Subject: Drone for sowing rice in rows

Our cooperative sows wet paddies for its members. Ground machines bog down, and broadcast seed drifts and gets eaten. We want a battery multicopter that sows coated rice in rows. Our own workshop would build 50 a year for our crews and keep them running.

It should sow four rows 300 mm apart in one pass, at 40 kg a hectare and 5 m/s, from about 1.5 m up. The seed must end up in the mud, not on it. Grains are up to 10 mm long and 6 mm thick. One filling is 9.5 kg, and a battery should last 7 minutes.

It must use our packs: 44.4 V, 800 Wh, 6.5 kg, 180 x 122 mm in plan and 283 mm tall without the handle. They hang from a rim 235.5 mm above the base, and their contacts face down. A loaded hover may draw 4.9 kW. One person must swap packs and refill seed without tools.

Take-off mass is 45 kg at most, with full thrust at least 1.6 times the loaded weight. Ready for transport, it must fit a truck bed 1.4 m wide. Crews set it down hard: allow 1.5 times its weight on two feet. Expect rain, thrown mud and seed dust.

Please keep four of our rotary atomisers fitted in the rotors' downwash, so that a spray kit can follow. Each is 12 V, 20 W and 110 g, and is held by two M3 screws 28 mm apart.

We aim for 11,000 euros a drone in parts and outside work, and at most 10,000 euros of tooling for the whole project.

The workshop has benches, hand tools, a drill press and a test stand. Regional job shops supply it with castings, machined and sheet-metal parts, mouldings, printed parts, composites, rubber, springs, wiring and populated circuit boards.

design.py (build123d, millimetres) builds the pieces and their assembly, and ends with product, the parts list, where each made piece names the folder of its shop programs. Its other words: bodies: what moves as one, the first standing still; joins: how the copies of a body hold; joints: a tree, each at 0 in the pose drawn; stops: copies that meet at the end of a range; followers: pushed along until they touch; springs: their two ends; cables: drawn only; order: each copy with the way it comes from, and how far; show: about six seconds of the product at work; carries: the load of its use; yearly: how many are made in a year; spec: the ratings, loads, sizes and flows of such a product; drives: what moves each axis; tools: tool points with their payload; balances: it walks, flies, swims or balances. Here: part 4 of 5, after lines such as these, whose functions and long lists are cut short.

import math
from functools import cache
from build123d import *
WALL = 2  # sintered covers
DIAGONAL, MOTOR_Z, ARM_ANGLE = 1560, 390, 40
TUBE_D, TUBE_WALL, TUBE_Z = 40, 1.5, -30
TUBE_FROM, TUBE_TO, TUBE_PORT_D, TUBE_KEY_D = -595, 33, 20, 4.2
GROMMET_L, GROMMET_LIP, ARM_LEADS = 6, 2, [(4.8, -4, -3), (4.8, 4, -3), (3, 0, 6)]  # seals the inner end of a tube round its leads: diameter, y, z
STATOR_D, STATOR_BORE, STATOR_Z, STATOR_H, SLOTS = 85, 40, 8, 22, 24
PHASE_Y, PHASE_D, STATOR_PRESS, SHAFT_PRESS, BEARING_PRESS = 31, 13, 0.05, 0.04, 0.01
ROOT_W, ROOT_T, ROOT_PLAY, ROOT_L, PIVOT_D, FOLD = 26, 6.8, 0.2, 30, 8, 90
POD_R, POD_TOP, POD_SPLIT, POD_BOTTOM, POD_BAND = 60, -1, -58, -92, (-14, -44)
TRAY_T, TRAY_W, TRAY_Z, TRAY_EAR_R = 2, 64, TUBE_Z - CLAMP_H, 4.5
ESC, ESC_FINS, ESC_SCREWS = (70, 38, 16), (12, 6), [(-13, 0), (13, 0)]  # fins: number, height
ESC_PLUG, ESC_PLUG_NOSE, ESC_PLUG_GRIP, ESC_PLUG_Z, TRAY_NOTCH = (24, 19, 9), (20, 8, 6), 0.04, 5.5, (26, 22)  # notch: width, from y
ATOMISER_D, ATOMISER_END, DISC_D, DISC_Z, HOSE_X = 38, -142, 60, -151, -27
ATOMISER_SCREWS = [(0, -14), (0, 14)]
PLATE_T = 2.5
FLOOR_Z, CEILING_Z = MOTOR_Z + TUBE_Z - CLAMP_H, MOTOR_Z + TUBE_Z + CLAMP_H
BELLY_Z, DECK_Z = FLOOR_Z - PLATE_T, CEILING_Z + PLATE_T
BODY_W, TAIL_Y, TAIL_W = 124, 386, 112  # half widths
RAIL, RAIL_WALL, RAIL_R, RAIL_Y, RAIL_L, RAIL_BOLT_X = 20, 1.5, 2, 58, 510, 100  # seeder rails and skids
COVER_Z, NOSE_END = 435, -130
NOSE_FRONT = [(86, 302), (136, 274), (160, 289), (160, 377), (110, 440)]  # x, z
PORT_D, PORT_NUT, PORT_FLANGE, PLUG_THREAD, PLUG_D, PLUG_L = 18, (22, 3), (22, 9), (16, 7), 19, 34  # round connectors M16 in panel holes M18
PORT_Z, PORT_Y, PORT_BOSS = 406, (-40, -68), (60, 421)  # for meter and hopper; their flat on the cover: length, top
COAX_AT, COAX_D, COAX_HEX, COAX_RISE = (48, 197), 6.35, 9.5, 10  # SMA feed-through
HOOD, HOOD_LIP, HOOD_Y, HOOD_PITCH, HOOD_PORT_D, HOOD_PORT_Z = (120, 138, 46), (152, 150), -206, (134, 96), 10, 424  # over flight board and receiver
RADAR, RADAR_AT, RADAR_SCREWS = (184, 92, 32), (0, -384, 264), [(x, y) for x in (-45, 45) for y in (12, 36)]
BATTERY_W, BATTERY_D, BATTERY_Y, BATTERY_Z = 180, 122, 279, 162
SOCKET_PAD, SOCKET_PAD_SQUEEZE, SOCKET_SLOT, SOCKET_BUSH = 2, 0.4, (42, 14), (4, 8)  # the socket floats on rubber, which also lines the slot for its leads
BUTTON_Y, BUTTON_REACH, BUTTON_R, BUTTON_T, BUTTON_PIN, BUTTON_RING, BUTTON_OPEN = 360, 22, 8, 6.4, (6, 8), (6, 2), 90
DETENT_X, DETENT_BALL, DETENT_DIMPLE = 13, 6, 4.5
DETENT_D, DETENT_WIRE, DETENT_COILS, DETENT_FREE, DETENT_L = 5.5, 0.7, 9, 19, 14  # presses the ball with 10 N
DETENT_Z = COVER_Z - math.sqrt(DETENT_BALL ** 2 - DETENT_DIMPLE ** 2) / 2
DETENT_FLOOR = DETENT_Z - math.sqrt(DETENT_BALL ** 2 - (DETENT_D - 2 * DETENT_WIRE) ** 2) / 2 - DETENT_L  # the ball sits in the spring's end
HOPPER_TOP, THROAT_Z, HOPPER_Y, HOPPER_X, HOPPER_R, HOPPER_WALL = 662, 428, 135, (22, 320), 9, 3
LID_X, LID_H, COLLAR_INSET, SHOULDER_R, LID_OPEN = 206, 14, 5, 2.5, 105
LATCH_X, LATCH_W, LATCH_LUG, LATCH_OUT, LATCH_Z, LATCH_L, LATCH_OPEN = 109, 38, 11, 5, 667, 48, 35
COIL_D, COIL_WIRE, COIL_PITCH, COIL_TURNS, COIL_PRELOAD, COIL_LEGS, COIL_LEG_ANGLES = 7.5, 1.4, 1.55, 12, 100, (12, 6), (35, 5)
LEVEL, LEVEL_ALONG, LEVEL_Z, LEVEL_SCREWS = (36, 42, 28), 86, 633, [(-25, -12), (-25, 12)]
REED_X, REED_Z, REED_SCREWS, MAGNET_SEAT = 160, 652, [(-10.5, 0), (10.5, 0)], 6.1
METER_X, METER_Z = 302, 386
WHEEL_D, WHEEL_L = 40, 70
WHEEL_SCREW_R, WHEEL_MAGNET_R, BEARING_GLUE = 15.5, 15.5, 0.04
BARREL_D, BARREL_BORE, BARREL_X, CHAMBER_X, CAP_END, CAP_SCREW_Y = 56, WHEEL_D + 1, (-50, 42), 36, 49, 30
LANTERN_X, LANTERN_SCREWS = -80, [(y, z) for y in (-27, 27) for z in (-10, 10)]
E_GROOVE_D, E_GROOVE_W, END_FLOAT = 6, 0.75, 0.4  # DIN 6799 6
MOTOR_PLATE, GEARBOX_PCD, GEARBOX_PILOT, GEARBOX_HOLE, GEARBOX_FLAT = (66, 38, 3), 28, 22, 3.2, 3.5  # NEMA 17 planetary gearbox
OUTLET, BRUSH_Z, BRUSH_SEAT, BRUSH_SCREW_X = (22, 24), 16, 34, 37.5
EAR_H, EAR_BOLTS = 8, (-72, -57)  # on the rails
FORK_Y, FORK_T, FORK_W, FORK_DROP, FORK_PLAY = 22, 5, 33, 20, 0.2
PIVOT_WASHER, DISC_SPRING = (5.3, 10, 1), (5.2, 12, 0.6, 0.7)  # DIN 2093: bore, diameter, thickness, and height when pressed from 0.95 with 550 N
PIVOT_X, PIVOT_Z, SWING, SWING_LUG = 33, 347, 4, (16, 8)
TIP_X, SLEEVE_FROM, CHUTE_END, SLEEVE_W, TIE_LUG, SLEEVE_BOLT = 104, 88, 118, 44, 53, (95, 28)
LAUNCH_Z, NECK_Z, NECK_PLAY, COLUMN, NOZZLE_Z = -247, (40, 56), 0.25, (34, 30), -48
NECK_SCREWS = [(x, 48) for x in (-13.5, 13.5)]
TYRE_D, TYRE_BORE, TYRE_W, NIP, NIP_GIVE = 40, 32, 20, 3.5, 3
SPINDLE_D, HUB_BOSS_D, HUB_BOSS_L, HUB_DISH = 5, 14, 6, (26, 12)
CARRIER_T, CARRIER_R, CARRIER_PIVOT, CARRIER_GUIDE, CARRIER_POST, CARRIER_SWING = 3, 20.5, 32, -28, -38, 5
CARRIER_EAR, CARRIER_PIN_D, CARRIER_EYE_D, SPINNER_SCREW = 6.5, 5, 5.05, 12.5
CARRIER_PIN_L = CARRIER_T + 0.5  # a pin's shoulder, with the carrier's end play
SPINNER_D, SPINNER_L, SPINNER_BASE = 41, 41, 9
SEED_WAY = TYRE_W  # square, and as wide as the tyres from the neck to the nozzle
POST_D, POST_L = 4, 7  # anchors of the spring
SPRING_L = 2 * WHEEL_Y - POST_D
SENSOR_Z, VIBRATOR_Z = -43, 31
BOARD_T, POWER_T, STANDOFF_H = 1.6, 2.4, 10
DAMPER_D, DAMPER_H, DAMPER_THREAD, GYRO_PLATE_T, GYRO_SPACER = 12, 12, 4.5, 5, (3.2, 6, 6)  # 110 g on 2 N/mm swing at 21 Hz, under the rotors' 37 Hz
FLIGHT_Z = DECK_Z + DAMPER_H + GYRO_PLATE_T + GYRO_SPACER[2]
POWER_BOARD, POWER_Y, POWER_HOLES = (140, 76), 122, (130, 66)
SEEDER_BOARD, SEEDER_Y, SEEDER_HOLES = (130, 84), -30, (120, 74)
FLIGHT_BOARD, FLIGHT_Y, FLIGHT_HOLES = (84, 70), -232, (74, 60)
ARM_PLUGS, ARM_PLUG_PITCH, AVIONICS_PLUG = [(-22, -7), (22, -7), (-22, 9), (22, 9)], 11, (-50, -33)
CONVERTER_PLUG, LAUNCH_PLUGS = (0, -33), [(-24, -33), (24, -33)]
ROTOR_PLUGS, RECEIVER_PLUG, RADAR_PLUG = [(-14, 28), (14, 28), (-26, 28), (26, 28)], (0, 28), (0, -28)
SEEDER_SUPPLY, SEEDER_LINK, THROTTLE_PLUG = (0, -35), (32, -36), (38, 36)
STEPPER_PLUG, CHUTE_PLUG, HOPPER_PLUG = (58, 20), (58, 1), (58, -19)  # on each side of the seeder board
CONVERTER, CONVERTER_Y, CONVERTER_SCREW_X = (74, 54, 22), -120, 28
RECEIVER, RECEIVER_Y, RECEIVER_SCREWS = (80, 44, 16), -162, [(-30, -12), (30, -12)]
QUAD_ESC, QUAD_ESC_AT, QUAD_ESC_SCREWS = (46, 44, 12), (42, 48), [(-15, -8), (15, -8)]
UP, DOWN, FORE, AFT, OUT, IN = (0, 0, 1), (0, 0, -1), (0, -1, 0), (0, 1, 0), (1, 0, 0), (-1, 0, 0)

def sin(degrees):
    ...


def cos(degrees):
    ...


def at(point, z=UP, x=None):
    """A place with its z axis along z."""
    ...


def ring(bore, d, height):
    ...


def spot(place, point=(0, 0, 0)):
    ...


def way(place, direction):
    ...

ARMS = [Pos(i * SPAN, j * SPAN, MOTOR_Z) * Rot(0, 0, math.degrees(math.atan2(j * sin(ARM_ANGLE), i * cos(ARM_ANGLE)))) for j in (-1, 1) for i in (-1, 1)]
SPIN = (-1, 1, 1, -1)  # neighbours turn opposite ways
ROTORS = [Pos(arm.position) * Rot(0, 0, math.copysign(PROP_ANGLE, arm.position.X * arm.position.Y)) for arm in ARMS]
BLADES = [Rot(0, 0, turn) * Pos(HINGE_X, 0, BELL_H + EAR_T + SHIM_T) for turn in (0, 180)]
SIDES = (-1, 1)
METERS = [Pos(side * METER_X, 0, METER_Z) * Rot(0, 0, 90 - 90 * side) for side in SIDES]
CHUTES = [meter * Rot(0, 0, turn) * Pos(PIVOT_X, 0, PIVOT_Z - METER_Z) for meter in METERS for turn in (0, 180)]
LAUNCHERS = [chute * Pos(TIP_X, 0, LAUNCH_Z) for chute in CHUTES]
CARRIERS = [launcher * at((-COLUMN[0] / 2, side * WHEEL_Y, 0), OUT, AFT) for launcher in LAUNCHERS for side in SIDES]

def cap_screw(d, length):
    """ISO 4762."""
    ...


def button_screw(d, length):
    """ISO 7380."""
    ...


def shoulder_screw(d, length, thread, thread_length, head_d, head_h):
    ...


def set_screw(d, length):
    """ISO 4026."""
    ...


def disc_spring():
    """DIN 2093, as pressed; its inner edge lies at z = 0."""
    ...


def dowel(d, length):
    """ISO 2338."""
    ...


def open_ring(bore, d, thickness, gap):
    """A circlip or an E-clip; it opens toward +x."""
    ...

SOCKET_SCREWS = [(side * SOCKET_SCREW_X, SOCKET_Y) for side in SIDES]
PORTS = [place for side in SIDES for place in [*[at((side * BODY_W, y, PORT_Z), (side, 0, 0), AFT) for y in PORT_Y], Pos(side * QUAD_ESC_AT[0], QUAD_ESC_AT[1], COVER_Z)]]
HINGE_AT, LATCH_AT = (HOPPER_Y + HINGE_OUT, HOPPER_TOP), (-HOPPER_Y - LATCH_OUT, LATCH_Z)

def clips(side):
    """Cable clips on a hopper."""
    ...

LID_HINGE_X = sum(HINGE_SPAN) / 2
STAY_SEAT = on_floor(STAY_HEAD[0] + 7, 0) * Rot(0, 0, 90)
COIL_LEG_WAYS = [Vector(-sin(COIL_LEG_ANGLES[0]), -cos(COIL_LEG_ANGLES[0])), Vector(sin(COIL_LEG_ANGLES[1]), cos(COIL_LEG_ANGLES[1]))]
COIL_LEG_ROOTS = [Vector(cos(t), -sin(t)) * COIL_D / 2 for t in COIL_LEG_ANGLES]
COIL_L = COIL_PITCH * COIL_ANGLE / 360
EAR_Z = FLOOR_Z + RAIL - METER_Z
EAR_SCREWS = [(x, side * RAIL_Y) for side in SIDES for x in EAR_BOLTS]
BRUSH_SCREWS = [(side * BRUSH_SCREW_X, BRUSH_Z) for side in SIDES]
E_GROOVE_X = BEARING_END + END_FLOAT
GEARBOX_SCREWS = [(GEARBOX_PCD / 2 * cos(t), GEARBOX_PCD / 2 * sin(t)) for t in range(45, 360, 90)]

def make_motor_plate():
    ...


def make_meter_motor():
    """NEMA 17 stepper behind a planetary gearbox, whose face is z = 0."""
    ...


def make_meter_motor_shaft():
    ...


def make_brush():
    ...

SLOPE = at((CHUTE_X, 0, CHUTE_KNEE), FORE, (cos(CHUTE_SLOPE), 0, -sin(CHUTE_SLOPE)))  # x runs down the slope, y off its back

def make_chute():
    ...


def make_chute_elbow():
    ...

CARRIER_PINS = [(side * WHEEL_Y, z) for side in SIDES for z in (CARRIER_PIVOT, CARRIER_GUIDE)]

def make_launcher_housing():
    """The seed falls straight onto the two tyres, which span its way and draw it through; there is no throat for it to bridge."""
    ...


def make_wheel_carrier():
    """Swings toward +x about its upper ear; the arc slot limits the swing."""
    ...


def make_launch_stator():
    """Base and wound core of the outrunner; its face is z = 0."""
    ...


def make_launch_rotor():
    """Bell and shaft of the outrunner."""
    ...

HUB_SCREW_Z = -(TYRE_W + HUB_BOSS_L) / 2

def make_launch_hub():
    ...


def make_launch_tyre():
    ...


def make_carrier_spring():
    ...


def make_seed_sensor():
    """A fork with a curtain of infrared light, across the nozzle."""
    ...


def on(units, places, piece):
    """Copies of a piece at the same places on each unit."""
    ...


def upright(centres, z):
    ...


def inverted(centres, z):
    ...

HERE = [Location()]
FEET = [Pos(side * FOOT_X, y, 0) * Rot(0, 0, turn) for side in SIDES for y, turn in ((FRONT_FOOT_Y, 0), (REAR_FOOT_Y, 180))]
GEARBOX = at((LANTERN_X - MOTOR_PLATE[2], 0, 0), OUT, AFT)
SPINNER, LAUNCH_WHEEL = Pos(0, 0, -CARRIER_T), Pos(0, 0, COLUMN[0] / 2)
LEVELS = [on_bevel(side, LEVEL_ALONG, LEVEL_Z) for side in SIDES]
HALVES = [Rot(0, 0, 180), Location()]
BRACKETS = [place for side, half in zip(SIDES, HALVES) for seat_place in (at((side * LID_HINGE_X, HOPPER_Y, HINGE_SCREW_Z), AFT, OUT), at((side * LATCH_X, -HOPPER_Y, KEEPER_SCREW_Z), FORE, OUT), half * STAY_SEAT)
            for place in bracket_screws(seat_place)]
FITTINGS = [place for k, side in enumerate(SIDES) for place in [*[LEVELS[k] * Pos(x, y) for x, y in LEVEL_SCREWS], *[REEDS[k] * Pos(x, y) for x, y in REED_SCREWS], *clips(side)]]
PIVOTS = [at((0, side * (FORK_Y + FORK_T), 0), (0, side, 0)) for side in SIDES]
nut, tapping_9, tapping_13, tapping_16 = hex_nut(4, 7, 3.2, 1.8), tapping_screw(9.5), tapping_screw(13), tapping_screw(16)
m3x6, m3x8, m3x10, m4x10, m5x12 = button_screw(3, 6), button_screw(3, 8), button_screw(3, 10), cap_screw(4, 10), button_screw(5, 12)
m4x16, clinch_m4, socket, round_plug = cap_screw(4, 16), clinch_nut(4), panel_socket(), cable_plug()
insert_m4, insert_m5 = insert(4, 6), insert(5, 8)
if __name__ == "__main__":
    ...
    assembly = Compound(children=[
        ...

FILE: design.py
        *on(METERS, [at((E_GROOVE_X, 0, 0), OUT, UP)], open_ring(E_GROOVE_D, 12.3, 0.7, 5.3)),  # Shaft clip
        *on(METERS, [at((WHEEL_L / 2 - 3, 0, WHEEL_MAGNET_R), OUT)], dowel(6, 3)),  # Wheel magnet
        *on(METERS, [at((CHAMBER_X, 0, WHEEL_MAGNET_R), OUT)], dowel(5, 14)),  # Stall sensor
        *on(METERS, [GEARBOX], make_motor_plate()),  # Motor plate
        *on(METERS, [GEARBOX], make_meter_motor()),  # Meter motor
        *on(METERS, [GEARBOX * Rot(0, 0, -90)], make_meter_motor_shaft()),  # Meter motor shaft
        *on(METERS, [GEARBOX * Pos(x, y, MOTOR_PLATE[2]) for x, y in GEARBOX_SCREWS], m3x8),  # Gearbox screw
        *on(METERS, [at((LANTERN_X - MOTOR_PLATE[2], y, z), IN) for y, z in LANTERN_SCREWS], tapping_13),  # Lantern screw
        *on(METERS, HERE, make_brush()),  # Brush
        *on(METERS, [at((x, BRUSH_SEAT + 3, z), AFT) for x, z in BRUSH_SCREWS], tapping_9),  # Brush screw
        *on(METERS, inverted(EAR_SCREWS, EAR_Z - RAIL_WALL), m4x16),  # Meter bolt
        *on(METERS, upright(EAR_SCREWS, EAR_Z + EAR_H), nut),  # Meter nut
        # chutes and launchers
        *on(CHUTES, HERE, make_chute()),  # Chute
        *on(CHUTES, [pivot * Pos(0, 0, -FORK_T - FORK_PLAY) for pivot in PIVOTS], insert_m5),  # Pivot insert
        *on(CHUTES, PIVOTS, ring(*PIVOT_WASHER)),  # Pivot washer
        *on(CHUTES, [pivot * at((0, 0, PIVOT_WASHER[2] + 2 * k * DISC_SPRING[3]), z) for pivot in PIVOTS for k, z in enumerate((UP, DOWN))], disc_spring()),  # Pivot spring
        *on(CHUTES, [pivot * Pos(0, 0, PIVOT_WASHER[2] + 2 * DISC_SPRING[3]) for pivot in PIVOTS], button_screw(5, 16)),  # Pivot screw
        *on(CHUTES, HERE, make_chute_elbow()),  # Chute elbow
        *on(CHUTES, [SLOPE * Pos(*SLEEVE_BOLT, 9)], cap_screw(4, 25)),  # Sleeve bolt
        *on(CHUTES, [SLOPE * at((*SLEEVE_BOLT, -9), DOWN)], nut),  # Sleeve nut
        *on(LAUNCHERS, HERE, make_launcher_housing()),  # Launcher housing
        *on(LAUNCHERS, [at((x, side * (COLUMN[1] / 2 + NECK_PLAY + WALL), z), (0, side, 0)) for side in SIDES for x, z in NECK_SCREWS], tapping_9),  # Neck screw
        *on(LAUNCHERS, [at((-COLUMN[0] / 2, y, z), IN) for y, z in CARRIER_PINS], insert_m4),  # Carrier insert
        *on(LAUNCHERS, [at((-COLUMN[0] / 2 - CARRIER_PIN_L, y, z), IN) for y, z in CARRIER_PINS], shoulder_screw(CARRIER_PIN_D, CARRIER_PIN_L, 4, 6, 9, 2.5)),  # Carrier pin

        *on(LAUNCHERS, [at((-COLUMN[0] / 2 - CARRIER_T - POST_L / 2, -SPRING_L / 2, CARRIER_POST), AFT)], make_carrier_spring()),  # Carrier spring
        *on(LAUNCHERS, HERE, make_seed_sensor()),  # Seed sensor
        *on(LAUNCHERS, [at((2 - COLUMN[0] / 2, 0, VIBRATOR_Z), IN)], dowel(10, 3)),  # Vibrator
        *on([carrier * (SPINNER if k % 2 else Rot(0, 180, 0)) for k, carrier in enumerate(CARRIERS)], HERE, make_wheel_carrier()),  # Wheel carrier
        *on(CARRIERS, [at((0, CARRIER_POST, -CARRIER_T - POST_L), DOWN)], shoulder_screw(POST_D, POST_L, 3, CARRIER_T, 7, 2)),  # Spring post
        *on(CARRIERS, [SPINNER], make_launch_stator()),  # Launch stator
        *on(CARRIERS, [SPINNER], make_launch_rotor()),  # Launch rotor
        *on(CARRIERS, upright([(0, side * SPINNER_SCREW) for side in SIDES], 0), m3x8),  # Launch motor screw
        *on(CARRIERS, [LAUNCH_WHEEL], make_launch_hub()),  # Launch hub
        *on(CARRIERS, [LAUNCH_WHEEL * Pos(0, 0, -TYRE_W / 2)], make_launch_tyre()),  # Launch tyre
        *on(CARRIERS, [LAUNCH_WHEEL * at((0, SPINDLE_D / 2 - 0.4 + 5, HUB_SCREW_Z), AFT)], set_screw(3, 5)),  # Hub set screw
    ])


# ================================================================ product
def made(material, finish, *names):
    return {name: {"folder": name.lower().replace(" ", "_"), "material": material, "finish": finish} for name in names}


def standard(size, *names):
    return {name: {"bought": size} for name in names}


def unit(what, finish, grams, material="aluminium 6061-T6", **more):
    return {"bought": what, "finish": finish, "grams": grams, "material": material, **more}


def tapped(d, centres, start, end, male=False):
    return [{"male": male, "d": d, "pitch": {3: 0.5, 4: 0.7, 5: 0.8, 6: 1}.get(d, 0.75), "from": [x, y, start], "to": [x, y, end]} for x, y in centres]


def of(name, k=0, count=1):
    """The copies of a piece on unit k, of which each unit has count."""
    return [f"{name}-{k * count + n + 1}" for n in range(count)]


def one(name, k=0):
    return f"{name}-{k + 1}"


def each(k, *names):
    return [one(name, k) for name in names]


def put(copies, direction=None, travel=60, place=Location(), **more):
    return {"put": [copies] if isinstance(copies, str) else copies, **({"from": way(place, direction), "travel": travel} if direction else {}), **more}


def group(name, *steps):
    return {"group": name, "steps": list(steps)}


def hinge(name, parent, place, point=(0, 0, 0), axis=UP, **more):
    return {"name": name, "type": "hinge", "on": parent, "moves": name, "at": spot(place, point), "axis": way(place, axis), **more}


ALUMINIUM, SHEET, STAINLESS = "aluminium 6061-T6", "aluminium 5052-H32", "stainless steel 303"
BLACK, CARBON, WHITE, NAVY, GREY = "#1c1d1f anodised", "#2b2d30 anodised", "#f1f1ee plastic", "#20244f paint", "#3b3a3c plastic"
HANDS, FOUR, EIGHT = ("left", "right"), range(4), range(8)
PORT_POLES = {"Meter": 14, "Hopper": 4, "Launcher": 12}  # no plug fits another's socket

PIECES = {
    **made(ALUMINIUM, CARBON, "Lower plate", "Upper plate", "Arm tube", "Crossbar", "Foot cheek", "Guide plate", "Hopper stay", "Wheel carrier"),
    **made(ALUMINIUM, BLACK, "Arm seat", "Tube clamp", "Stator carrier", "Skid", "Seeder rail", "Motor plate"),
    **made(ALUMINIUM, "aluminium", "Pod tray", "Launch hub", "Bearing spacer", "Gyro plate"),
    **made(ALUMINIUM, "#f1f1ee paint", "Motor bell", "Mast"),
    **made("aluminium 7075-T6", BLACK, "Prop hub", "Hub cap"),
    **made(SHEET, CARBON, "Front leg left", "Front leg right", "Rear leg left", "Rear leg right"),
    **made(STAINLESS, "stainless steel", "Rotor shaft", "Meter shaft"),
    **made("PA12", WHITE, "Side panel", "Tail panel", "Bulkhead", "Avionics hood", "Lid left", "Lid right", "Lid hinge", "Latch keeper", "Stay bracket", "Meter housing", "Meter cap", "Meter wheel"),
    **made("HDPE", WHITE, "Hopper left", "Hopper right"),
    **made("PA12", "#dcd9d2 plastic", "Lid latch"),
    **made("PA12", "#eef1f3 paint", "Nose shell", "Deck cover", "Tail cover"),
    **made("PA12", "#2c3592 paint", "Canopy"),
    **made("PA12", NAVY, "Pod shell", "Pod bowl"),
    **made("PA12", "#1e1f21 plastic", "Pod guard", "Battery guide", "Battery latch"),
    **made("PA12", "#2c3137 plastic", "Foot block"),
    **made("PA12", GREY, "Chute", "Chute elbow", "Launcher housing"),
    **made("resin", "#dfe9ea plastic", "Pod lens"),
    **made("acetal (POM)", "black plastic", "Blade washer"),
    **made("foam", "#17181a plastic", "Intake filter", "Deck gasket", "Hood gasket", "Foot pad"),
    **made("felt", "grey felt", "Felt seal"),
    **made("rubber NR", "black rubber", "Launch tyre"),
    **made("stainless steel 304", "stainless steel", "Carrier spring", "Detent spring"),
    **made("stainless spring steel 301", "stainless steel", "Latch spring"),
    **made("FR4", "green plastic", "Power board", "Flight board", "Seeder board"),
    **standard("TAPPING 2.9x9.5", "Guide screw", "Brush screw", "Neck screw", "Cap screw"),
    **standard("TAPPING 2.9x13", "Crossbar screw", "Panel screw", "Guard screw", "Canopy screw", "Lantern screw"),
    **standard("TAPPING 2.9x16", "Pod screw", "Cover screw"),
    **standard("ISO7380 M3x6", "Board screw", "Damper screw"),
    **standard("ISO7380 M3x8", "Atomiser screw", "Radar screw", "Unit screw", "Gearbox screw", "Launch motor screw"),
    **standard("ISO7380 M3x10", "Clip screw", "Switch screw", "Level screw"),
    **standard("ISO7380 M3x16", "Flight board screw"),
    **standard("ISO7380 M3x20", "Controller screw"),
    **standard("ISO7380 M4x12", "Bracket screw", "Hood screw"),
    **standard("ISO7380 M5x12", "Foot screw", "Lift screw"),
    **standard("ISO7380 M5x16", "Pivot screw"),
    **standard("ISO4762 M4x10", "Nose screw", "Arm key screw", "Rail bolt", "Throat screw"),
    **standard("ISO4762 M4x16", "Guide bolt", "Meter bolt"),
    **standard("ISO4762 M4x20", "Stay bolt"),
    **standard("ISO4762 M4x25", "Hub screw", "Sleeve bolt"),
    **standard("ISO4762 M4x30", "Wheel screw"),
    **standard("ISO4762 M4x60", "Motor bolt"),
    **standard("ISO4762 M4x70", "Arm bolt", "Latch pin"),
    **standard("ISO4762 M4x90", "Foot bolt", "Lid pin"),
    **standard("ISO7089 M5", "Pivot washer"),
    **standard("ISO7040 M6", "Blade nut"),
    **standard("ISO10511 M3", "Fitting nut"),
    **standard("ISO10511 M4", "Foot nut", "Rail nut", "Arm nut", "Guide nut", "Bracket nut", "Lid nut", "Latch nut", "Stay nut", "Sleeve nut", "Meter nut"),
    **standard("ISO4026 M3x5", "Hub set screw"),
    **standard("ISO4026 M4x6", "Socket set screw"),
    **standard("ISO2338 4x8", "Tube dowel"),
    **standard("INSERT M4x6", "Carrier insert", "Throat insert"),
    **standard("INSERT M5x8", "Foot insert", "Latch insert", "Pivot insert"),
    **standard("CLINCH M3", "Tray nut"),
    **standard("CLINCH M4", "Nose nut", "Hood nut"),
    **standard("STANDOFF M3x10", "Standoff"),
    **standard("BALL 6", "Detent ball"),
    **standard("ORING 6x2", "Button ring"),
    **standard("DIN6799 6", "Shaft clip"),
    **standard("MAGNET 6x8", "Lid magnet"),
    **standard("MAGNET 6x3", "Wheel magnet"),
    **standard("BEARING 6001", "Lift bearing outer", "Lift bearing inner"),
    **standard("BEARING 6901", "Top bearing outer", "Top bearing inner"),
    **standard("BEARING 608", "Meter bearing outer", "Meter bearing inner"),
    "Bearing circlip": unit("circlip for bores DIN 472 28x1.2", "blackened steel", 2, "spring steel", flexible=True),
    "Arm grommet": unit("split tube-end grommet 37 for three leads", "black rubber", 9, "rubber EPDM"),
    "Hood grommet": unit("split cable grommet 10x3", "black rubber", 0.6, "rubber EPDM"),
    "Rail plug": unit("blanking plug 8", "black rubber", 0.4, "rubber EPDM"),
    "Hood vent": unit("self-adhesive breather membrane 12", "white plastic", 0.1, "PET"),
    "Socket seal": unit("floating mount and seal of the battery socket", "black rubber", 4, "rubber EPDM"),
    "Socket screw": unit("wide-head shoulder screw 4x4.5 M3", "stainless steel", 2.2, "stainless steel 304", threads=tapped(3, [(0, 0)], -PLATE_T - SOCKET_PAD, -PLATE_T - SOCKET_PAD - 5, True)),
    "Pivot spring": unit("disc spring DIN 2093 12x5.2x0.6", "stainless steel", 0.4, "stainless spring steel 301"),
    "Gyro spacer": unit("spacer sleeve 3.2x6x6", "white plastic", 0.2, "PA6"),
    **{f"{name} socket": unit(f"panel socket M16, {poles} poles, IP67, 60 V 3 A", "nickel", 14, "zinc", threads=tapped(PORT_D, [(0, 0)], 0, -8, True) + tapped(PLUG_THREAD[0], [(0, 0)], PORT_FLANGE[1], PORT_FLANGE[1] - PLUG_THREAD[1] - 1))
       for name, poles in PORT_POLES.items()},
    **{f"{name} plug": unit(f"cable plug M16, {poles} poles, IP67, 60 V 3 A", "#232427 plastic", 14, "PA6-GF30", threads=tapped(PLUG_THREAD[0], [(0, 0)], 0, -PLUG_THREAD[1], True)) for name, poles in PORT_POLES.items()},
    "Socket nut": unit("thin nut M18x0.75", "nickel", 4, "brass C360", threads=tapped(PORT_D, [(0, 0)], 0, PORT_NUT[1])),
    "Coax socket": unit("sealed SMA feed-through", "brass", 5, "brass C360", threads=tapped(COAX_D, [(0, 0)], 0, -COAX_RISE, True)),
    "Coax nut": unit("thin nut of the SMA feed-through", "brass", 0.8, "brass C360", threads=tapped(COAX_D, [(0, 0)], 0, 2)),
    "Supply plug": unit("sealed angled plug, two poles 50 A, 120 A peak, and four signal poles", "#e0b526 plastic", 10, "PA6"),
    "Phase plug": unit("sealed angled plug, three poles 50 A, 120 A peak", "#e0b526 plastic", 10, "PA6"),
    "Lead sleeve": unit("cable sleeve 13x11", "black rubber", 0.5, "rubber EPDM"),
    "Port sleeve": unit("cable sleeve 20x17", "black rubber", 1, "rubber EPDM"),
    "Latch screw": unit("shoulder screw ISO 7379 6x8 M5", "stainless steel", 5, "stainless steel 304", threads=tapped(5, [(0, 0)], -8, -17.5, True)),
    "Lift washer": unit("large washer DIN 9021 M5", "stainless steel", 1.5, "stainless steel 304"),
    "Blade bolt": unit("shoulder screw ISO 7379 8x16 M6", "blackened steel", 12.5, "bolt steel 23MnB4", threads=tapped(6, [(0, 0)], -16, -27, True)),
    "Carrier pin": unit("low-head shoulder screw 5x3.5 M4", "stainless steel", 2, "stainless steel 304", threads=tapped(4, [(0, 0)], -CARRIER_PIN_L, -CARRIER_PIN_L - 6, True)),
    "Spring post": unit("low-head shoulder screw 4x7 M3", "stainless steel", 1.4, "stainless steel 304", threads=tapped(3, [(0, 0)], -POST_L, -POST_L - CARRIER_T, True)),
    "Stator": unit("frameless outrunner motor 8522, 24 slots, 28 magnets N45SH, 85 rpm/V, 44 V 1800 W, 3300 W for 10 s", "copper", 630, "electrical steel M270-35A"),
    "Magnet ring": unit("frameless outrunner motor 8522, 24 slots, 28 magnets N45SH, 85 rpm/V, 44 V 1800 W, 3300 W for 10 s", "blackened steel", 219, "mild steel S235"),
    "Blade CW": unit("carbon folding propeller blade 36x11.5 CW", "#1b1c1e plastic", 80, "PA6-GF30"),
    "Blade CCW": unit("carbon folding propeller blade 36x11.5 CCW", "#1b1c1e plastic", 80, "PA6-GF30"),
    "Rotor controller": unit("potted brushless speed controller 12S 80 A, 120 A peak, with telemetry, status lamp and a throttled 12 V channel", BLACK, 100),
    "Atomiser": unit("rotary atomiser with motor 12 V 20 W", "#33373b plastic", 95, "PA6-GF30", threads=tapped(3, ATOMISER_SCREWS, POD_BOTTOM, POD_BOTTOM - 7)),
    "Atomiser disc": unit("rotary atomiser with motor 12 V 20 W", "#4a4a4e plastic", 15, "PA6-GF30"),
    "Radar": unit("24 GHz obstacle and terrain radar 5 V 3 W", "#55595c plastic", 280, "PC", threads=tapped(3, RADAR_SCREWS, NOSE_FRONT[0][1] - RADAR_AT[2], NOSE_FRONT[0][1] - RADAR_AT[2] - 8)),
    "Rod antenna": unit("rod antenna 2.4 GHz on an M6 stud", "#ecebdf plastic", 35, "PC", threads=tapped(6, [(0, 0)], 0, -10, True)),
    "Satellite antenna": unit("helical RTK antenna on an M6 stud", "#2a2a2c plastic", 25, "PC", threads=tapped(6, [(0, 0)], 0, -10, True)),
    "Receiver": unit("RTK receiver and radio link 5 V 3 W", "aluminium", 70, threads=tapped(3, RECEIVER_SCREWS, 0, 7)),
    "Battery": unit("lithium polymer battery pack 12S 44.4 V 800 Wh in a hard case, with protection, thermistor, gauge, switch and fuse", "#232427 plastic", 6500, "PC"),
    "Battery socket": unit("two-pole anti-spark blind-mate battery socket 60 V 150 A, 320 A peak, with guide and data pins", "black plastic", 55, "PA6-GF30 V0", threads=tapped(3, [(x, 0) for x, _ in SOCKET_SCREWS], 0, 7)),
    "Converter": unit("potted step-down converter 48 V to 12 V 10 A", "aluminium", 150, threads=tapped(3, [(side * CONVERTER_SCREW_X, 0) for side in SIDES], 0, 7)),
    "Launch controller": unit("four-channel brushless speed controller 12S 4 x 5 A", BLACK, 35, threads=tapped(3, QUAD_ESC_SCREWS, 0, 7)),
    "Damper": unit("silicone gel damper 12x12 M3, 0.5 N/mm", "#cfd6d8 rubber", 1.5, "silicone", threads=tapped(3, [(0, 0)], 0, DAMPER_THREAD) + tapped(3, [(0, 0)], DAMPER_H, DAMPER_H - DAMPER_THREAD)),
    "Level sensor": unit("capacitive seed level sensor 12 V", "#a9e86a plastic", 40, "PC"),
    "Lid switch": unit("flange-mounted reed switch", "white plastic", 2, "ABS"),
    "Cable clip": unit("screw-on cable clip 18x18", "#26272a plastic", 1, "PA6"),
    "Stall sensor": unit("Hall sensor 5 mm, 5 V", "stainless steel", 2, "stainless steel 304"),
    "Meter motor": unit("NEMA 17 stepper motor 12 V 1.5 A with planetary gearbox 10:1", BLACK, 460, threads=tapped(3, GEARBOX_SCREWS, 0, -8)),
    "Meter motor shaft": unit("NEMA 17 stepper motor 12 V 1.5 A with planetary gearbox 10:1", "steel", 15, "steel C45"),
    "Brush": unit("nylon strip brush 66 mm", "black plastic", 6, "PA6"),
    "Launch stator": unit("brushless outrunner motor 44 V 220 rpm/V 30 W", "#3d3632 paint", 70, threads=tapped(3, [(0, side * SPINNER_SCREW) for side in SIDES], 0, -7)),
    "Launch rotor": unit("brushless outrunner motor 44 V 220 rpm/V 30 W", "#4b4642 paint", 45, "mild steel S235"),
    "Seed sensor": unit("infrared light-curtain fork sensor 24 mm, 5 V", "#2a2a2c plastic", 3, "PC"),
    "Vibrator": unit("coin vibration motor 10x3, 5 V", "stainless steel", 1, "stainless steel 304"),
}


def blade(n):
    """The copy that is blade n, two to a rotor."""
    hand = SPIN[n // 2]
    return one("Blade CW" if hand < 0 else "Blade CCW", 2 * SPIN[:n // 2].count(hand) + n % 2)


BODIES = {
    "frame": [],
    **{f"rotor {k + 1}": each(k, "Motor bell", "Magnet ring", "Rotor shaft", "Lift bearing inner", "Top bearing inner", "Bearing spacer", "Lift washer", "Lift screw", "Prop hub", "Hub cap")
       + of("Hub screw", k, 4) + of("Blade bolt", k, 2) + of("Blade nut", k, 2) + of("Blade washer", k, 4) for k in FOUR},
    **{f"blade {n + 1}": [blade(n)] for n in EIGHT},
    **{f"atomiser {k + 1}": of("Atomiser disc", k) for k in FOUR},
    **{f"meter {hand}": each(k, "Meter wheel", "Meter shaft", "Wheel screw", "Socket set screw", "Shaft clip", "Wheel magnet", "Meter motor shaft") + of("Meter bearing inner", k, 2) for k, hand in enumerate(HANDS)},
    **{f"lid {hand}": [f"Lid {hand}-1", *each(k, "Latch pin", "Latch nut", "Lid magnet", "Latch spring")] for k, hand in enumerate(HANDS)},
    **{f"latch {hand}": of("Lid latch", k) for k, hand in enumerate(HANDS)},
    **{f"chute {k + 1}": each(k, "Chute", "Chute elbow", "Sleeve bolt", "Sleeve nut", "Launcher housing", "Seed sensor", "Vibrator", "Carrier spring") + of("Pivot insert", k, 2) + of("Pivot screw", k, 2)
       + of("Pivot washer", k, 2) + of("Pivot spring", k, 4) + of("Neck screw", k, 4) + of("Carrier insert", k, 4) + of("Carrier pin", k, 4) for k in FOUR},
    **{f"carrier {n + 1}": each(n, "Wheel carrier", "Spring post", "Launch stator") + of("Launch motor screw", n, 2) for n in EIGHT},
    **{f"launch wheel {n + 1}": each(n, "Launch rotor", "Launch hub", "Launch tyre", "Hub set screw") for n in EIGHT},
    "battery latch": ["Battery latch-1"],
    "detent": ["Detent ball-1"],
    "battery": ["Battery-1"],
}

JOINTS = [
    *[hinge(f"rotor {k + 1}", "frame", ARMS[k], axis=(0, 0, SPIN[k])) for k in FOUR],
    *[hinge(f"blade {n + 1}", f"rotor {n // 2 + 1}", ROTORS[n // 2] * BLADES[n % 2], range=[-FOLD, FOLD], holds_by="load") for n in EIGHT],
    *[hinge(f"atomiser {k + 1}", "frame", ARMS[k], (0, 0, ATOMISER_END)) for k in FOUR],
    *[hinge(f"meter {hand}", "frame", METERS[k], axis=IN) for k, hand in enumerate(HANDS)],
    *[hinge(f"lid {hand}", "frame", Pos(SIDES[k] * LID_HINGE_X, *HINGE_AT), axis=IN, range=[0, LID_OPEN], holds_by="hand", after={f"latch {hand}": LATCH_OPEN}) for k, hand in enumerate(HANDS)],
    *[hinge(f"latch {hand}", f"lid {hand}", Pos(SIDES[k] * LATCH_X, *LATCH_AT), axis=IN, range=[0, LATCH_OPEN], holds_by="hand") for k, hand in enumerate(HANDS)],
    *[hinge(f"chute {k + 1}", "frame", CHUTES[k], axis=FORE, range=[-SWING, SWING], holds_by=[one("Pivot washer", 2 * k), one("Meter housing", k // 2)]) for k in FOUR],
    *[hinge(f"carrier {n + 1}", f"chute {n // 2 + 1}", CARRIERS[n], (0, CARRIER_PIVOT, -CARRIER_T / 2), (0, 0, SIDES[n % 2]), range=[0, CARRIER_SWING]) for n in EIGHT],
    *[hinge(f"launch wheel {n + 1}", f"carrier {n + 1}", CARRIERS[n], axis=(0, 0, SIDES[n % 2])) for n in EIGHT],
    hinge("battery latch", "frame", Pos(0, BUTTON_Y, COVER_Z), range=[0, BUTTON_OPEN], holds_by=["Detent ball-1", "Battery latch-1"]),
    {"name": "detent", "type": "slide", "on": "frame", "moves": "detent", "at": [DETENT_X, BUTTON_Y, DETENT_Z], "axis": DOWN, "range": [0, 1.5]},
    {"name": "battery", "type": "slide", "on": "frame", "moves": "battery", "at": [0, BATTERY_Y, DECK_Z], "axis": UP, "range": [0, 290], "comes_out": True, "holds_by": "hand", "after": {"battery latch": BUTTON_OPEN}},
]

STOPS = [
    *[{"joint": f"blade {n + 1}", "at": end, "between": [blade(n), one("Prop hub", n // 2)]} for n in EIGHT for end in (-FOLD, FOLD)],
    *[{"joint": f"lid {hand}", "at": end, "between": [f"Lid {hand}-1", other]} for k, hand in enumerate(HANDS) for end, other in ((0, f"Hopper {hand}-1"), (LID_OPEN, one("Lid hinge", k)))],
    *[{"joint": f"latch {hand}", "at": end, "between": [one("Lid latch", k), f"Lid {hand}-1"]} for k, hand in enumerate(HANDS) for end in (0, LATCH_OPEN)],
    *[{"joint": f"chute {k + 1}", "at": end, "between": [one("Chute", k), one("Meter housing", k // 2)]} for k in FOUR for end in (-SWING, SWING)],
    *[{"joint": f"carrier {n + 1}", "at": end, "between": [one("Wheel carrier", n), one("Carrier pin", 2 * n + 1)]} for n in EIGHT for end in (0, CARRIER_SWING)],
    *[{"joint": "battery latch", "at": end, "between": ["Battery latch-1", "Tail cover-1"]} for end in (0, BUTTON_OPEN)],
    {"joint": "battery", "at": 0, "between": ["Battery-1", "Upper plate-1"]},
]

# Rotor: 0.11 N m an ampere, falling to 0.094 at its peak; 98 N of lift at 2290 rpm, 180 N at 3100 rpm, which is 1.83 times the loaded weight. The rear pair hover loaded at 5.2 N m.
# Meter: 11.6 cm3, or 6.4 g of coated rice, a turn into each chute; 64 rpm sows 45 kg a hectare at 5 m/s. Its torque is that at 15 rpm, and less than half at full speed
# Launch wheel: 19 m/s at the rim; 0.043 N m an ampere.
DRIVES = [
    *[{"joint": f"rotor {k + 1}", "by": each(k, "Stator", "Magnet ring"), "rated": 5.5, "peak": 9, "speed": 3100 * 6} for k in FOUR],
    *[{"joint": f"atomiser {k + 1}", "by": each(k, "Atomiser", "Atomiser disc"), "rated": 0.015, "peak": 0.04, "speed": 12000 * 6} for k in FOUR],
    *[{"joint": f"meter {hand}", "by": each(k, "Meter motor", "Meter motor shaft"), "rated": 3, "peak": 3.6, "speed": 70 * 6} for k, hand in enumerate(HANDS)],
    *[{"joint": f"launch wheel {n + 1}", "by": each(n, "Launch stator", "Launch rotor"), "rated": 0.03, "peak": 0.09, "speed": 9000 * 6} for n in EIGHT],
]


def joined(how, *pairs):
    return [[a, b, how] for a, b in pairs]


JOINS = [
    *[join for k in FOUR for join in [
        *joined("press", each(k, "Stator", "Stator carrier"), each(k, "Lift bearing outer", "Stator carrier"), each(k, "Rotor shaft", "Motor bell"), each(k, "Arm grommet", "Arm tube"), each(k, "Lead sleeve", "Stator carrier"),
                each(k, "Port sleeve", "Arm tube"), each(k, "Supply plug", "Rotor controller"), each(k, "Phase plug", "Rotor controller"), *[(copy, one("Pod tray", k)) for copy in of("Tray nut", k, 2)],
                (one("Rail plug", k), one("Seeder rail", k // 2)), (one("Hood nut", k), "Upper plate-1"), (one("Tube dowel", k), one("Tube clamp", 4 * k + 3)),
                *[(copy, one("Foot block", k)) for copy in of("Foot insert", k, 2)], *[(copy, one("Chute", k)) for copy in of("Pivot insert", k, 2)],
                *[(copy, one("Launcher housing", k)) for copy in of("Carrier insert", k, 4)], (one("Nose nut", k), "Upper plate-1"),
                (one("Standoff", k), "Lower plate-1"), (one("Standoff", k + 4), "Upper plate-1")),
        *joined("clamp", each(k, "Arm tube", "Arm seat")),
        *joined("glue", each(k, "Magnet ring", "Motor bell"), each(k, "Top bearing outer", "Stator carrier"), each(k, "Foot pad", "Foot block"), each(k, "Seed sensor", "Launcher housing"), each(k, "Vibrator", "Launcher housing"), *[(copy, one("Pod shell", k)) for copy in of("Pod lens", k, 2)])]],
    *[join for k, hand in enumerate(HANDS) for join in [
        *joined("press", *[(copy, one("Meter housing", k)) for copy in of("Throat insert", k, 4)]),
        *joined("glue", (one("Meter bearing outer", 2 * k), one("Meter housing", k)), (one("Meter bearing outer", 2 * k + 1), one("Meter cap", k)),
                each(k, "Wheel magnet", "Meter wheel"), (one("Lid magnet", k), f"Lid {hand}-1")),
        *joined("glue", (one("Felt seal", 2 * k), one("Meter housing", k)), (one("Felt seal", 2 * k + 1), one("Meter cap", k)), each(k, "Stall sensor", "Meter cap"), (one("Mast", k), "Tail cover-1"),
                (one("Intake filter", k), "Nose shell-1")),
        *joined("snap", each(k, "Shaft clip", "Meter shaft"))]],
    *joined("glue", *[each(n, "Launch tyre", "Launch hub") for n in EIGHT]),
    *joined("press", ("Latch insert-1", "Tail cover-1"), ("Hood grommet-1", "Avionics hood-1")),
    *joined("glue", ("Deck gasket-1", "Deck cover-1"), ("Hood gasket-1", "Avionics hood-1"), ("Hood vent-1", "Avionics hood-1")),
]

COIL_TIPS = [(end * COIL_L / 2, *tuple(root + way_out * length)[:2]) for end, root, way_out, length in zip(SIDES, COIL_LEG_ROOTS, COIL_LEG_WAYS, COIL_LEGS)]
SPRINGS = [
    *[{"copy": one("Carrier spring", k), **{end: [f"carrier {2 * k + n + 1}", spot(CARRIERS[2 * k + n], (-SIDES[n] * POST_D / 2, CARRIER_POST, -CARRIER_T - POST_L / 2))] for n, end in enumerate(("from", "to"))}} for k in FOUR],
    *[{"copy": one("Latch spring", k), **{end: [f"{body} {hand}", spot(Pos(SIDES[k] * LATCH_X, *LATCH_AT), tip)] for end, body, tip in zip(("to", "from"), ("latch", "lid"), COIL_TIPS)}} for k, hand in enumerate(HANDS)],
    {"copy": "Detent spring-1", "from": ["frame", [DETENT_X, BUTTON_Y, DETENT_FLOOR]], "to": ["detent", [DETENT_X, BUTTON_Y, DETENT_FLOOR + DETENT_L]]},
]


def arm_steps(k):
    """Motor, pod and tube of an arm are built upside down on the bench."""
    arm, clamps = ARMS[k], of("Tube clamp", k, 4)
    return [
        group(f"bell {k + 1}", put(one("Motor bell", k)), put(one("Rotor shaft", k), UP), put(one("Magnet ring", k), DOWN)),
        group(f"tray {k + 1}", put(one("Pod tray", k)), put(of("Tray nut", k, 2), UP)),
        group(f"tube {k + 1}", put(one("Arm tube", k)), put(one("Arm grommet", k), IN, 20, arm)),
        group(f"keyed clamp {k + 1}", put(clamps[3]), put(one("Tube dowel", k), DOWN)),
        group(f"bowl {k + 1}", put(one("Pod bowl", k)), put(each(k, "Atomiser", "Atomiser disc"), DOWN), put(of("Atomiser screw", k, 2), UP)),
        group(f"arm {k + 1}", put(one("Stator carrier", k)), put(one("Stator", k), UP), put(one("Lead sleeve", k), DOWN, 20), put(each(k, "Top bearing outer", "Top bearing inner"), DOWN), put(one("Bearing spacer", k), DOWN),
              put(each(k, "Lift bearing outer", "Lift bearing inner"), DOWN), put(one("Bearing circlip", k), DOWN), put(f"@bell {k + 1}", UP), put(one("Lift washer", k), DOWN), put(one("Lift screw", k), DOWN),
              put(one("Pod shell", k), DOWN, 80), put(clamps[:2], DOWN), put(f"@tube {k + 1}", IN, 140, arm), put(one("Port sleeve", k), FORE, 12, arm), put(clamps[2], DOWN), put(f"@keyed clamp {k + 1}", DOWN), put(f"@tray {k + 1}", DOWN),
              put(of("Motor bolt", k, 4), DOWN, 80), put(one("Rotor controller", k), DOWN), put(of("Controller screw", k, 2), DOWN), put(one("Supply plug", k), FORE, 10, arm), put(one("Phase plug", k), AFT, 10, arm),
              put(f"@bowl {k + 1}", DOWN), put(of("Pod screw", k, 3), DOWN), put(one("Pod guard", k), OUT, 80, arm), put(of("Guard screw", k, 2), OUT, 40, arm),
              put(one("Pod lens", 2 * k), AFT, 20, arm), put(one("Pod lens", 2 * k + 1), FORE, 20, arm)),
    ]


def propeller_steps(k):
    washers = of("Blade washer", k, 4)
    return [group(f"propeller {k + 1}", put(one("Prop hub", k)), put(washers[::2], UP), put([blade(2 * k), blade(2 * k + 1)], UP), put(washers[1::2], UP), put(one("Hub cap", k), UP),
                  put(of("Blade bolt", k, 2), UP), put(of("Blade nut", k, 2), DOWN)),
            put(f"@propeller {k + 1}", UP), put(of("Hub screw", k, 4), UP)]


def skid_steps(k):
    steps = [put(one("Skid", k))]
    for n, foot in ((2 * k, FORE), (2 * k + 1, AFT)):
        steps += [put(one("Foot block", n), foot), put(of("Foot insert", n, 2), UP), put(one("Foot cheek", 2 * n), IN, 20, FEET[n]), put(one("Foot cheek", 2 * n + 1), OUT, 20, FEET[n]),
                  put(of("Foot bolt", n, 2), OUT, 100, FEET[n]), put(of("Foot nut", n, 2), IN, 20, FEET[n]), put(one("Foot pad", n), DOWN, 20)]
    return group(f"skid {k + 1}", *steps)


def chute_steps(k):
    chute, wheels = CHUTES[k], (2 * k, 2 * k + 1)
    return [
        *[group(f"carrier {n + 1}", put(one("Wheel carrier", n)), put(each(n, "Launch stator", "Launch rotor"), IN, 40, chute), put(of("Launch motor screw", n, 2), OUT, 30, chute),
                put(one("Launch hub", n), OUT, 30, chute), put(one("Hub set screw", n), AFT, 20, CARRIERS[n]), put(one("Launch tyre", n), OUT, 20, chute), put(one("Spring post", n), IN, 20, chute)) for n in wheels],
        group(f"chute {k + 1}", put(one("Launcher housing", k)), put(of("Carrier insert", k, 4) + each(k, "Vibrator", "Seed sensor"), IN, 30, chute), *[put(f"@carrier {n + 1}", IN, 40, chute) for n in wheels],
              put(of("Carrier pin", k, 4), IN, 50, chute), put(one("Carrier spring", k), DOWN, 20), put(one("Chute elbow", k), UP, 30),
              put(of("Neck screw", 2 * k, 2), FORE, 20, chute), put(of("Neck screw", 2 * k + 1, 2), AFT, 20, chute), put(one("Chute", k), IN, 50, chute * SLOPE),
              put(one("Sleeve bolt", k), FORE, 40, chute), put(one("Sleeve nut", k), AFT, 20, chute), put(one("Pivot insert", 2 * k), FORE, 20, chute), put(one("Pivot insert", 2 * k + 1), AFT, 20, chute)),
    ]


def pivot_steps(k):
    return [step for n, side in ((2 * k, FORE), (2 * k + 1, AFT)) for step in [put(copy, side, 20, CHUTES[k]) for copy in (one("Pivot washer", n), *of("Pivot spring", n, 2), one("Pivot screw", n))]]


def cover_steps():
    sockets = [one(f"{name} socket", k) for k in (0, 1) for name in PORT_POLES]
    return [
        group("hood", put("Avionics hood-1"), put("Hood gasket-1", DOWN), put(["Hood grommet-1", "Hood vent-1"], FORE, 20)), put("@hood", UP), put(of("Hood screw", 0, 4), UP),
        group("deck cover", put("Deck cover-1"), *[step for n, port in enumerate(PORTS) for step in (put(sockets[n], UP, 20, port), put(one("Socket nut", n), DOWN, 15, port))], put("Deck gasket-1", DOWN)),
        put("@deck cover", UP), put(of("Cover screw", 0, 6), UP),
    ]


def through_mouth(place, side):
    """The way of a nut from a hopper's inner wall out through its mouth."""
    turn = Vector(side * LID_HINGE_X, 0, HOPPER_TOP - 30) - Vector(spot(place, (0, 0, -HOPPER_WALL - 12)))
    return [way(place, (0, 0, -12)), [round(v, 1) for v in turn], [0, 0, 80]]


def seeder_steps(k):
    meter, hand, side = METERS[k], HANDS[k], SIDES[k]
    bearing = [each(n, "Meter bearing outer", "Meter bearing inner") for n in (2 * k, 2 * k + 1)]
    return [
        group(f"cap {hand}", put(one("Meter cap", k)), put(one("Felt seal", 2 * k + 1), IN, 20, meter), put(bearing[1], OUT, 20, meter), put(one("Stall sensor", k), OUT, 20, meter)),
        group(f"wheel {hand}", put(one("Meter wheel", k)), put(one("Wheel magnet", k), OUT, 20, meter)),
        group(f"motor {hand}", put(one("Motor plate", k)), put(each(k, "Meter motor", "Meter motor shaft"), IN, 40, meter), put(of("Gearbox screw", k, 4), OUT, 30, meter)),
        group(f"meter {hand}", put(one("Meter housing", k)), put(of("Throat insert", 2 * k, 2), FORE, 20, meter), put(of("Throat insert", 2 * k + 1, 2), AFT, 20, meter),
              put(bearing[0], IN, 50, meter), put(one("Felt seal", 2 * k), OUT, 100, meter), put(f"@wheel {hand}", OUT, 100, meter),
              put(f"@cap {hand}", OUT, 20, meter), put(of("Cap screw", k, 2), OUT, 20, meter), put(one("Meter shaft", k), IN, 140, meter), put(one("Shaft clip", k), DOWN, 30), put(one("Wheel screw", k), UP, 80),
              put(f"@motor {hand}", IN, 40, meter), put(of("Lantern screw", k, 4), IN, 80, meter), put(one("Socket set screw", k), DOWN, 40),
              put(one("Brush", k), AFT, 40, meter), put(of("Brush screw", k, 2), AFT, 20, meter)),
        group(f"latch {hand}", put(one("Lid latch", k)), put(one("Latch spring", k), (0, -COIL_LEG_WAYS[0].X, -COIL_LEG_WAYS[0].Y), 25)),
        group(f"hopper {hand}", put(f"Hopper {hand}-1"), put(one("Level sensor", k), UP, 20, LEVELS[k]), put(of("Level screw", k, 2), UP, 40, LEVELS[k]), put(one("Lid switch", k), FORE, 20), put(of("Switch screw", k, 2), FORE, 20),
              *[put(one(name, 6 * k + n), UP, 20, place) for n, place in enumerate(clips(side)) for name in ("Cable clip", "Clip screw")],
              *[put(one("Fitting nut", n), path=through_mouth(FITTINGS[n], side)) for n in range(10 * k, 10 * k + 10)],
              *[step for n, name in enumerate(("Lid hinge", "Latch keeper", "Stay bracket")) for place in [BRACKETS[6 * k + 2 * n]]
                for step in (put(one(name, k), UP, 20, place), put(of("Bracket screw", 3 * k + n, 2), UP, 30, place), put(of("Bracket nut", 3 * k + n, 2), DOWN, 20, place))],
              put(one("Hopper stay", k), UP, 40, HALVES[k] * STAY_SEAT), put(one("Stay bolt", 2 * k + 1), FORE, 120, HALVES[k]), put(one("Stay nut", 2 * k + 1), AFT, 120, HALVES[k]),
              put(f"Lid {hand}-1", UP, 30), put(one("Lid pin", k), (-side, 0, 0), 100), put(one("Lid nut", k), (side, 0, 0), 20), put(f"@latch {hand}", FORE, 20),
              put(one("Latch pin", k), (-side, 0, 0), 80), put(one("Latch nut", k), path=[[10.5 * side, 0, 0], [0, -20, 0]]), put(one("Lid magnet", k), (side, 0, 0), 20)),
    ]


ORDER = [
    put("Lower plate-1"), put(of("Standoff", 0, 4), DOWN), put("Converter-1", UP), put(of("Unit screw", 0, 2), DOWN),
    put(of("Seeder rail", 0, 2), UP), put(of("Rail bolt", 0, 4), UP), put(of("Rail nut", 0, 4), DOWN), put(of("Rail plug", 0, 4), UP),
    put(of("Side panel", 0, 2) + ["Tail panel-1"], UP), put(of("Bulkhead", 0, 2), UP), put(of("Panel screw", 0, 15), DOWN),
    put("Battery guide-1", DOWN), put(of("Guide bolt", 0, 4), UP), put(of("Guide nut", 0, 4), DOWN, 120), put("Guide plate-1", FORE, 20), put(of("Guide screw", 0, 8), FORE, 20), put(of("Arm seat", 0, 4), UP),
    group("deck", put("Upper plate-1"), put(of("Nose nut", 0, 4) + of("Hood nut", 0, 4) + of("Standoff", 1, 4), DOWN),
          put(of("Damper", 0, 4) + ["Receiver-1", "Socket seal-1", *of("Launch controller", 0, 2), *of("Coax socket", 0, 2)], UP), put("Battery socket-1", UP),
          put(of("Damper screw", 0, 4) + of("Unit screw", 0, 8)[2:] + of("Socket screw", 0, 2) + of("Coax nut", 0, 2), DOWN), put("Gyro plate-1", UP), put(of("Gyro spacer", 0, 4), UP),
          put(["Flight board-1", "Seeder board-1"], UP), put(of("Flight board screw", 0, 4) + of("Board screw", 1, 4), UP)),
    put("@deck", UP), put(of("Arm bolt", 0, 16), UP, 90),
    *[step for k, leg in enumerate(f"{end} leg {hand}-1" for end in ("Front", "Rear") for hand in HANDS)
      for step in [*arm_steps(k), put(f"@arm {k + 1}", OUT, 120, ARMS[k]), put(one("Arm key screw", k), DOWN, 20), put(leg, DOWN), put(of("Arm nut", k, 4), DOWN, 20)]],
    put("Power board-1", UP), put(of("Board screw", 0, 4), UP),
    group("nose", put("Nose shell-1"), put("Radar-1", DOWN), put(of("Radar screw", 0, 4), UP, 30), put(of("Intake filter", 0, 2), FORE, 90)),
    put("@nose", path=[[0, 0, 6], [0, -320, 0]]), put(of("Nose screw", 0, 4), UP), *cover_steps(),
    *[step for k in (0, 1) for step in seeder_steps(k)],
    put("@meter left", UP), put("@meter right", UP), put(of("Meter bolt", 0, 8), DOWN), put(of("Meter nut", 0, 8), UP, 20), put("@hopper left", UP), put("@hopper right", UP),
    *[step for k, half in enumerate(HALVES) for step in (put(of("Throat screw", 2 * k, 2), FORE, 120, half), put(of("Throat screw", 2 * k + 1, 2), AFT, 120, half),
                                                         put(one("Stay bolt", 2 * k), FORE, 200, half), put(one("Stay nut", 2 * k), AFT, 200, half))],
    put("Canopy-1", path=[[0, 0, 20], [0, -330, 0]]), put(of("Canopy screw", 0, 4), UP),
    group("tail", put("Tail cover-1"), put(of("Mast", 0, 2) + ["Latch insert-1"], UP), put(["Rod antenna-1", "Satellite antenna-1"], UP)), put("@tail", UP, 300), put(of("Cover screw", 0, 11)[6:], UP),
    *[step for k in FOUR for step in [*chute_steps(k), put(f"@chute {k + 1}", DOWN, 300), *pivot_steps(k)]],
    *[put(one(f"{name} plug", k), path=[way(PORTS[3 * k + n], (0, 0, 10)), [0, 0, 25], [0, 130 if name == "Launcher" else -110, 0]]) for k in (0, 1) for n, name in enumerate(PORT_POLES)],
    skid_steps(0), skid_steps(1), put("@skid 1", DOWN), put("@skid 2", DOWN), put(of("Foot screw", 0, 8), UP, 20), put("Crossbar-1", path=[[0, -10, 0], [0, 0, -120]]), put(of("Crossbar screw", 0, 4), FORE, 20),
    *[step for k in FOUR for step in propeller_steps(k)],
    put("Battery-1", UP, 300), put("Detent spring-1", UP), put("Detent ball-1", UP), put("Battery latch-1", UP), put("Button ring-1", UP), put("Latch screw-1", UP),
]


def lead(d, finish, *legs, bend=5):
    """A cable along straight runs, whose corners are bent to so many diameters. A leg is a body and the corners on it."""
    bodies, points = zip(*[(body, Vector(point)) for body, *some in legs for point in some])
    runs = [b - a for a, b in zip(points, points[1:])]
    wants = [0, *[bend * d * math.tan(math.radians(u.get_angle(v)) / 2) for u, v in zip(runs, runs[1:])], 0]
    shares = [min(1, run.length / (a + b + 0.01)) for run, a, b in zip(runs, wants, wants[1:])]
    through = [(bodies[0], points[0], runs[0])]
    for k in range(1, len(runs)):
        reach = wants[k] * min(shares[k - 1], shares[k])
        through += [(bodies[k], points[k] - runs[k - 1].normalized() * reach, runs[k - 1]), (bodies[k], points[k] + runs[k].normalized() * reach, runs[k])]
    through.append((bodies[-1], points[-1], runs[-1]))
    kept = [a for a, b in zip(through, through[1:]) if (b[1] - a[1]).length > 0.5] + through[-1:]
    return {"d": d, "finish": finish, "through": [[body, [round(v, 2) for v in point], [round(v, 4) for v in run.normalized()]] for body, point, run in kept]}


def plug(board_y, top, place, rise, shift=(0, 0)):
    """From a plug on a board straight up to the height rise."""
    x, y = place[0] + shift[0], board_y + place[1] + shift[1]
    return [(x, y, top), (x, y, rise)]


def on_power(*how):
    return plug(POWER_Y, BELLY_Z + STANDOFF_H + POWER_T, *how)


def on_flight(place):
    return plug(FLIGHT_Y, FLIGHT_Z + BOARD_T, place, HOOD_PORT_Z)


def under_hood(place, x, y, z):
    """From a plug on the flight board down through a window beside the receiver, to the height z."""
    return [*on_flight(place), (x, y, HOOD_PORT_Z), (x, y, z)]


def on_seeder(*how):
    return plug(SEEDER_Y, CEILING_Z + STANDOFF_H + BOARD_T, *how)


RED, DARK, ORANGE = "#b3241c rubber", "black rubber", "#e88a4a rubber"
POLES_PM = ((-1, RED), (1, DARK))

def arm_cables(k):
    arm, side, front = ARMS[k], SIDES[k % 2], k < 2
    top = TRAY_Z - TRAY_T
    on_plug = top - ESC_PLUG_Z + ESC_PLUG[2] / 2

    def through_tube(n, x, y, z, reach):
        """Through hole n of the grommet, and out of the tube's port to the controller's plug."""
        _, u, v = ARM_LEADS[n]
        return [spot(arm, p) for p in ((TUBE_FROM - 26, u, TUBE_Z + v), (TUBE_FROM + 40, u, TUBE_Z + v), (x, y, TUBE_Z + z), (x, -reach, TUBE_Z + z), (2 * x, -reach, on_plug))]

    cables = []
    for n, (pole, colour) in enumerate(POLES_PM):  # twisted together, to spare the compass
        x, y, _ = (side * 62 + 4 * pole, 96, 0) if front else spot(arm, (TUBE_FROM - 44, ARM_LEADS[n][1], 0))
        down = [(x, y, 366), (x, -100, 366)] if front else [(x, y, MOTOR_Z + TUBE_Z + ARM_LEADS[n][2])]
        cables.append(lead(ARM_LEADS[n][0], colour, ("frame", *on_power(ARM_PLUGS[k], 398, (ARM_PLUG_PITCH / 2 * pole, 0)), (x, y, 398), *down, *through_tube(n, 3 * pole, 5 + 3 * pole, 2, 34)), bend=3.2))
    drop = under_hood(ROTOR_PLUGS[k], side * 48, -184, 366) if front else [*under_hood(ROTOR_PLUGS[k], side * 54, -178, 379), (side * 78, -110, 379), (side * 78, 100, 379)]
    cables.append(lead(ARM_LEADS[2][0], DARK, ("frame", *drop, *through_tube(2, 0, 0, -3, 28)), bend=3.2))
    cables += [lead(4.8, colour, ("frame", *[spot(arm, (2.85 * sin(t), PHASE_Y + 2.85 * cos(t), z)) for z in (STATOR_Z - 4, on_plug)])) for t, colour in ((60, RED), (180, DARK), (300, "#2a56a8 rubber"))]
    cables.append(lead(3, DARK, ("frame", spot(arm, (0, 0, top - ESC[2])), spot(arm, (0, 0, POD_BOTTOM)))))
    cables.append(lead(8, "#e9e2c4 rubber", ("frame", spot(arm, (HOSE_X, 0, POD_BOTTOM - 4)), spot(arm, (HOSE_X, 0, ATOMISER_END + 4)))))
    return cables


PLUG_END = PORT_FLANGE[1] + PLUG_L


def deck_cables(k):
    """Under the covers, on one side."""
    side, (x, y) = SIDES[k], QUAD_ESC_AT
    top = DECK_Z + QUAD_ESC[2]

    def hand(*points):
        return [(side * u, v, w) for u, v, w in points]

    def to_socket(place, v):
        return lead(3, DARK, ("frame", *on_seeder((side * place[0], place[1]), 426), *hand((88, v, 426), (88, v, PORT_Z), (BODY_W - 14, v, PORT_Z))))

    return [
        to_socket(STEPPER_PLUG, PORT_Y[0] + 2), to_socket(CHUTE_PLUG, PORT_Y[0] - 2), to_socket(HOPPER_PLUG, PORT_Y[1]),
        *[lead(3, colour, ("frame", *on_power(LAUNCH_PLUGS[k], 416, (2.5 * pole, 0)), *[(side * 26 + 2.5 * pole, y + 14, z) for z in (416, top)])) for pole, colour in POLES_PM],
        lead(3, DARK, ("frame", *on_seeder((side * THROTTLE_PLUG[0], THROTTLE_PLUG[1]), 420), *hand((x, y - 16, 420), (x, y - 16, top)))),
        lead(5, DARK, ("frame", *hand((x, y, COVER_Z - 14), (x, y, 402.5), (56, 104, 414), (100, 104, 414), (100, y, 396), (x + QUAD_ESC[0] / 2, y, 394)))),  # with slack to lift the cover
        lead(3, DARK, ("frame", *hand((*COAX_AT, DECK_Z - COAX_RISE), (*COAX_AT, 365), (90, 110, 372), (90, -120, 372), (52, RECEIVER_Y, 372), (52, RECEIVER_Y, 396), (RECEIVER[0] / 2, RECEIVER_Y, 396)))),
    ]


def hopper_cables(k):
    side = SIDES[k]
    held = clips(side)

    def hand(*points):
        return [(side * x, y, z) for x, y, z in points]

    def out(port, y, z, x):
        return hand(*[(u, PORT_Y[port] + y, PORT_Z + z) for u in (BODY_W + PLUG_END, x)])

    def via(n, sense, y=0):
        return [spot(held[n], (sense * x, y, 6)) for x in (-14, 14)]

    hall = (METER_X + CHAMBER_X + 14, 0, METER_Z + WHEEL_MAGNET_R)
    up_the_front = [[*via(5, -side, y), *hand((72 + y, -112, 546), (80 + y, -146, 550 - y)), *via(2, side, -side * y)] for y in (2, -2)]
    return [
        lead(4.5, DARK, ("frame", *out(0, 3, 2, 184), *hand((184, -21.15, 400)))),
        lead(2.5, DARK, ("frame", *out(0, -3, 3, 182), *hand((200, -62, 448)), *via(3, side), *hand((300, -63, 461), (327, -43, 466)), *via(4, 1),
                         *hand((326, 42, 464), (334, 42, 426), (372, 16, 408), (372, 0, hall[2]), hall))),
        lead(3.5, DARK, ("frame", *out(1, 2, 0, 184), *hand((176, -68, 474)), *up_the_front[0], *hand((184, -142, 576)), *via(0, 1), spot(LEVELS[k], (-8, -side * 70, 9)),
                         spot(LEVELS[k], (-4, -side * LEVEL[1] / 2, 12))), bend=8),
        lead(2.5, DARK, ("frame", *out(1, -2, 0, 186), *hand((181, -72, 471)), *up_the_front[1], *hand((REED_X, -HOPPER_Y - 6, 574), (REED_X, -HOPPER_Y - 6, REED_Z - 3.5))), bend=8),
    ]


def chute_cables(k):
    side, lean, chute = SIDES[k // 2], 1 - 2 * (k % 2), f"chute {k + 1}"

    def hand(*points):
        return [(side * x, y, z) for x, y, z in points]

    def along(*points):
        return hand(*[(METER_X + lean * (PIVOT_X + u), y, PIVOT_Z + w) for u, y, w in points])

    cables = []
    for n in (2 * k, 2 * k + 1):  # the motors' leads arch over under the hopper, and hang with slack under the chute
        carrier = CARRIERS[n]
        end = spot(carrier, (0, SPINNER_D / 2, -CARRIER_T - 6.4))
        rear = math.copysign(1, end[1])
        dx, y = 2.8 * lean, 38 + 2.8 * rear
        arch = [(QUAD_ESC_AT[0] - dx, QUAD_ESC_AT[1] + 2.8 * rear, z) for z in (COVER_Z + PLUG_END, 502 + dx)] + [(148, y, 490 + dx), (192 + dx, y, 446), (209 + dx, y, 402), (209 + dx, y, 312 + dx)]
        cables.append(lead(5, DARK, ("frame", *hand(*arch, (METER_X - 10 - 16 * lean, y - 6, 308 + dx))),
                           (chute, *along((-40, 27 + 3 * rear, -82 - 3 * rear), (26 - 3 * rear, 6 + 9 * rear, -143 - 3 * rear), (75 - 2 * rear, end[1], -204))), (f"carrier {n + 1}", end), bend=10))
    for n, last in enumerate(([(74, 0, -198), (74, 0, LAUNCH_Z + VIBRATOR_Z), (TIP_X - COLUMN[0] / 2 - 1, 0, LAUNCH_Z + VIBRATOR_Z)],
                              [(72, 10, -194), (80, 50, -226), (80, 50, -272), (70, 22, -298), (70, 6, LAUNCH_Z + SENSOR_Z - 1), (TIP_X - SEED_WAY / 2 - WALL - 3, 6, LAUNCH_Z + SENSOR_Z - 1)])):
        lane = 2 * (k % 2) + n
        y = -38 + 3.5 * lane
        loop = hand(*[(x, PORT_Y[0] + 2 * lane - 4, PORT_Z - 3) for x in (BODY_W + PLUG_END, 190)], (208, y, 396), (211, y - 2, 336), (242, -34 + lane, 314 + lane), (260, -34 + lane, 309), (283, -32 + lane, 284 - 2 * lane), (METER_X - 2, -26 + lane, 296 - 2 * lane))
        cables.append(lead(2, ORANGE, ("frame", *loop), (chute, *along((-32, 8 + 3 * n, -78), (28, 4 + 3 * n, -138), *last)), bend=6))
    return cables
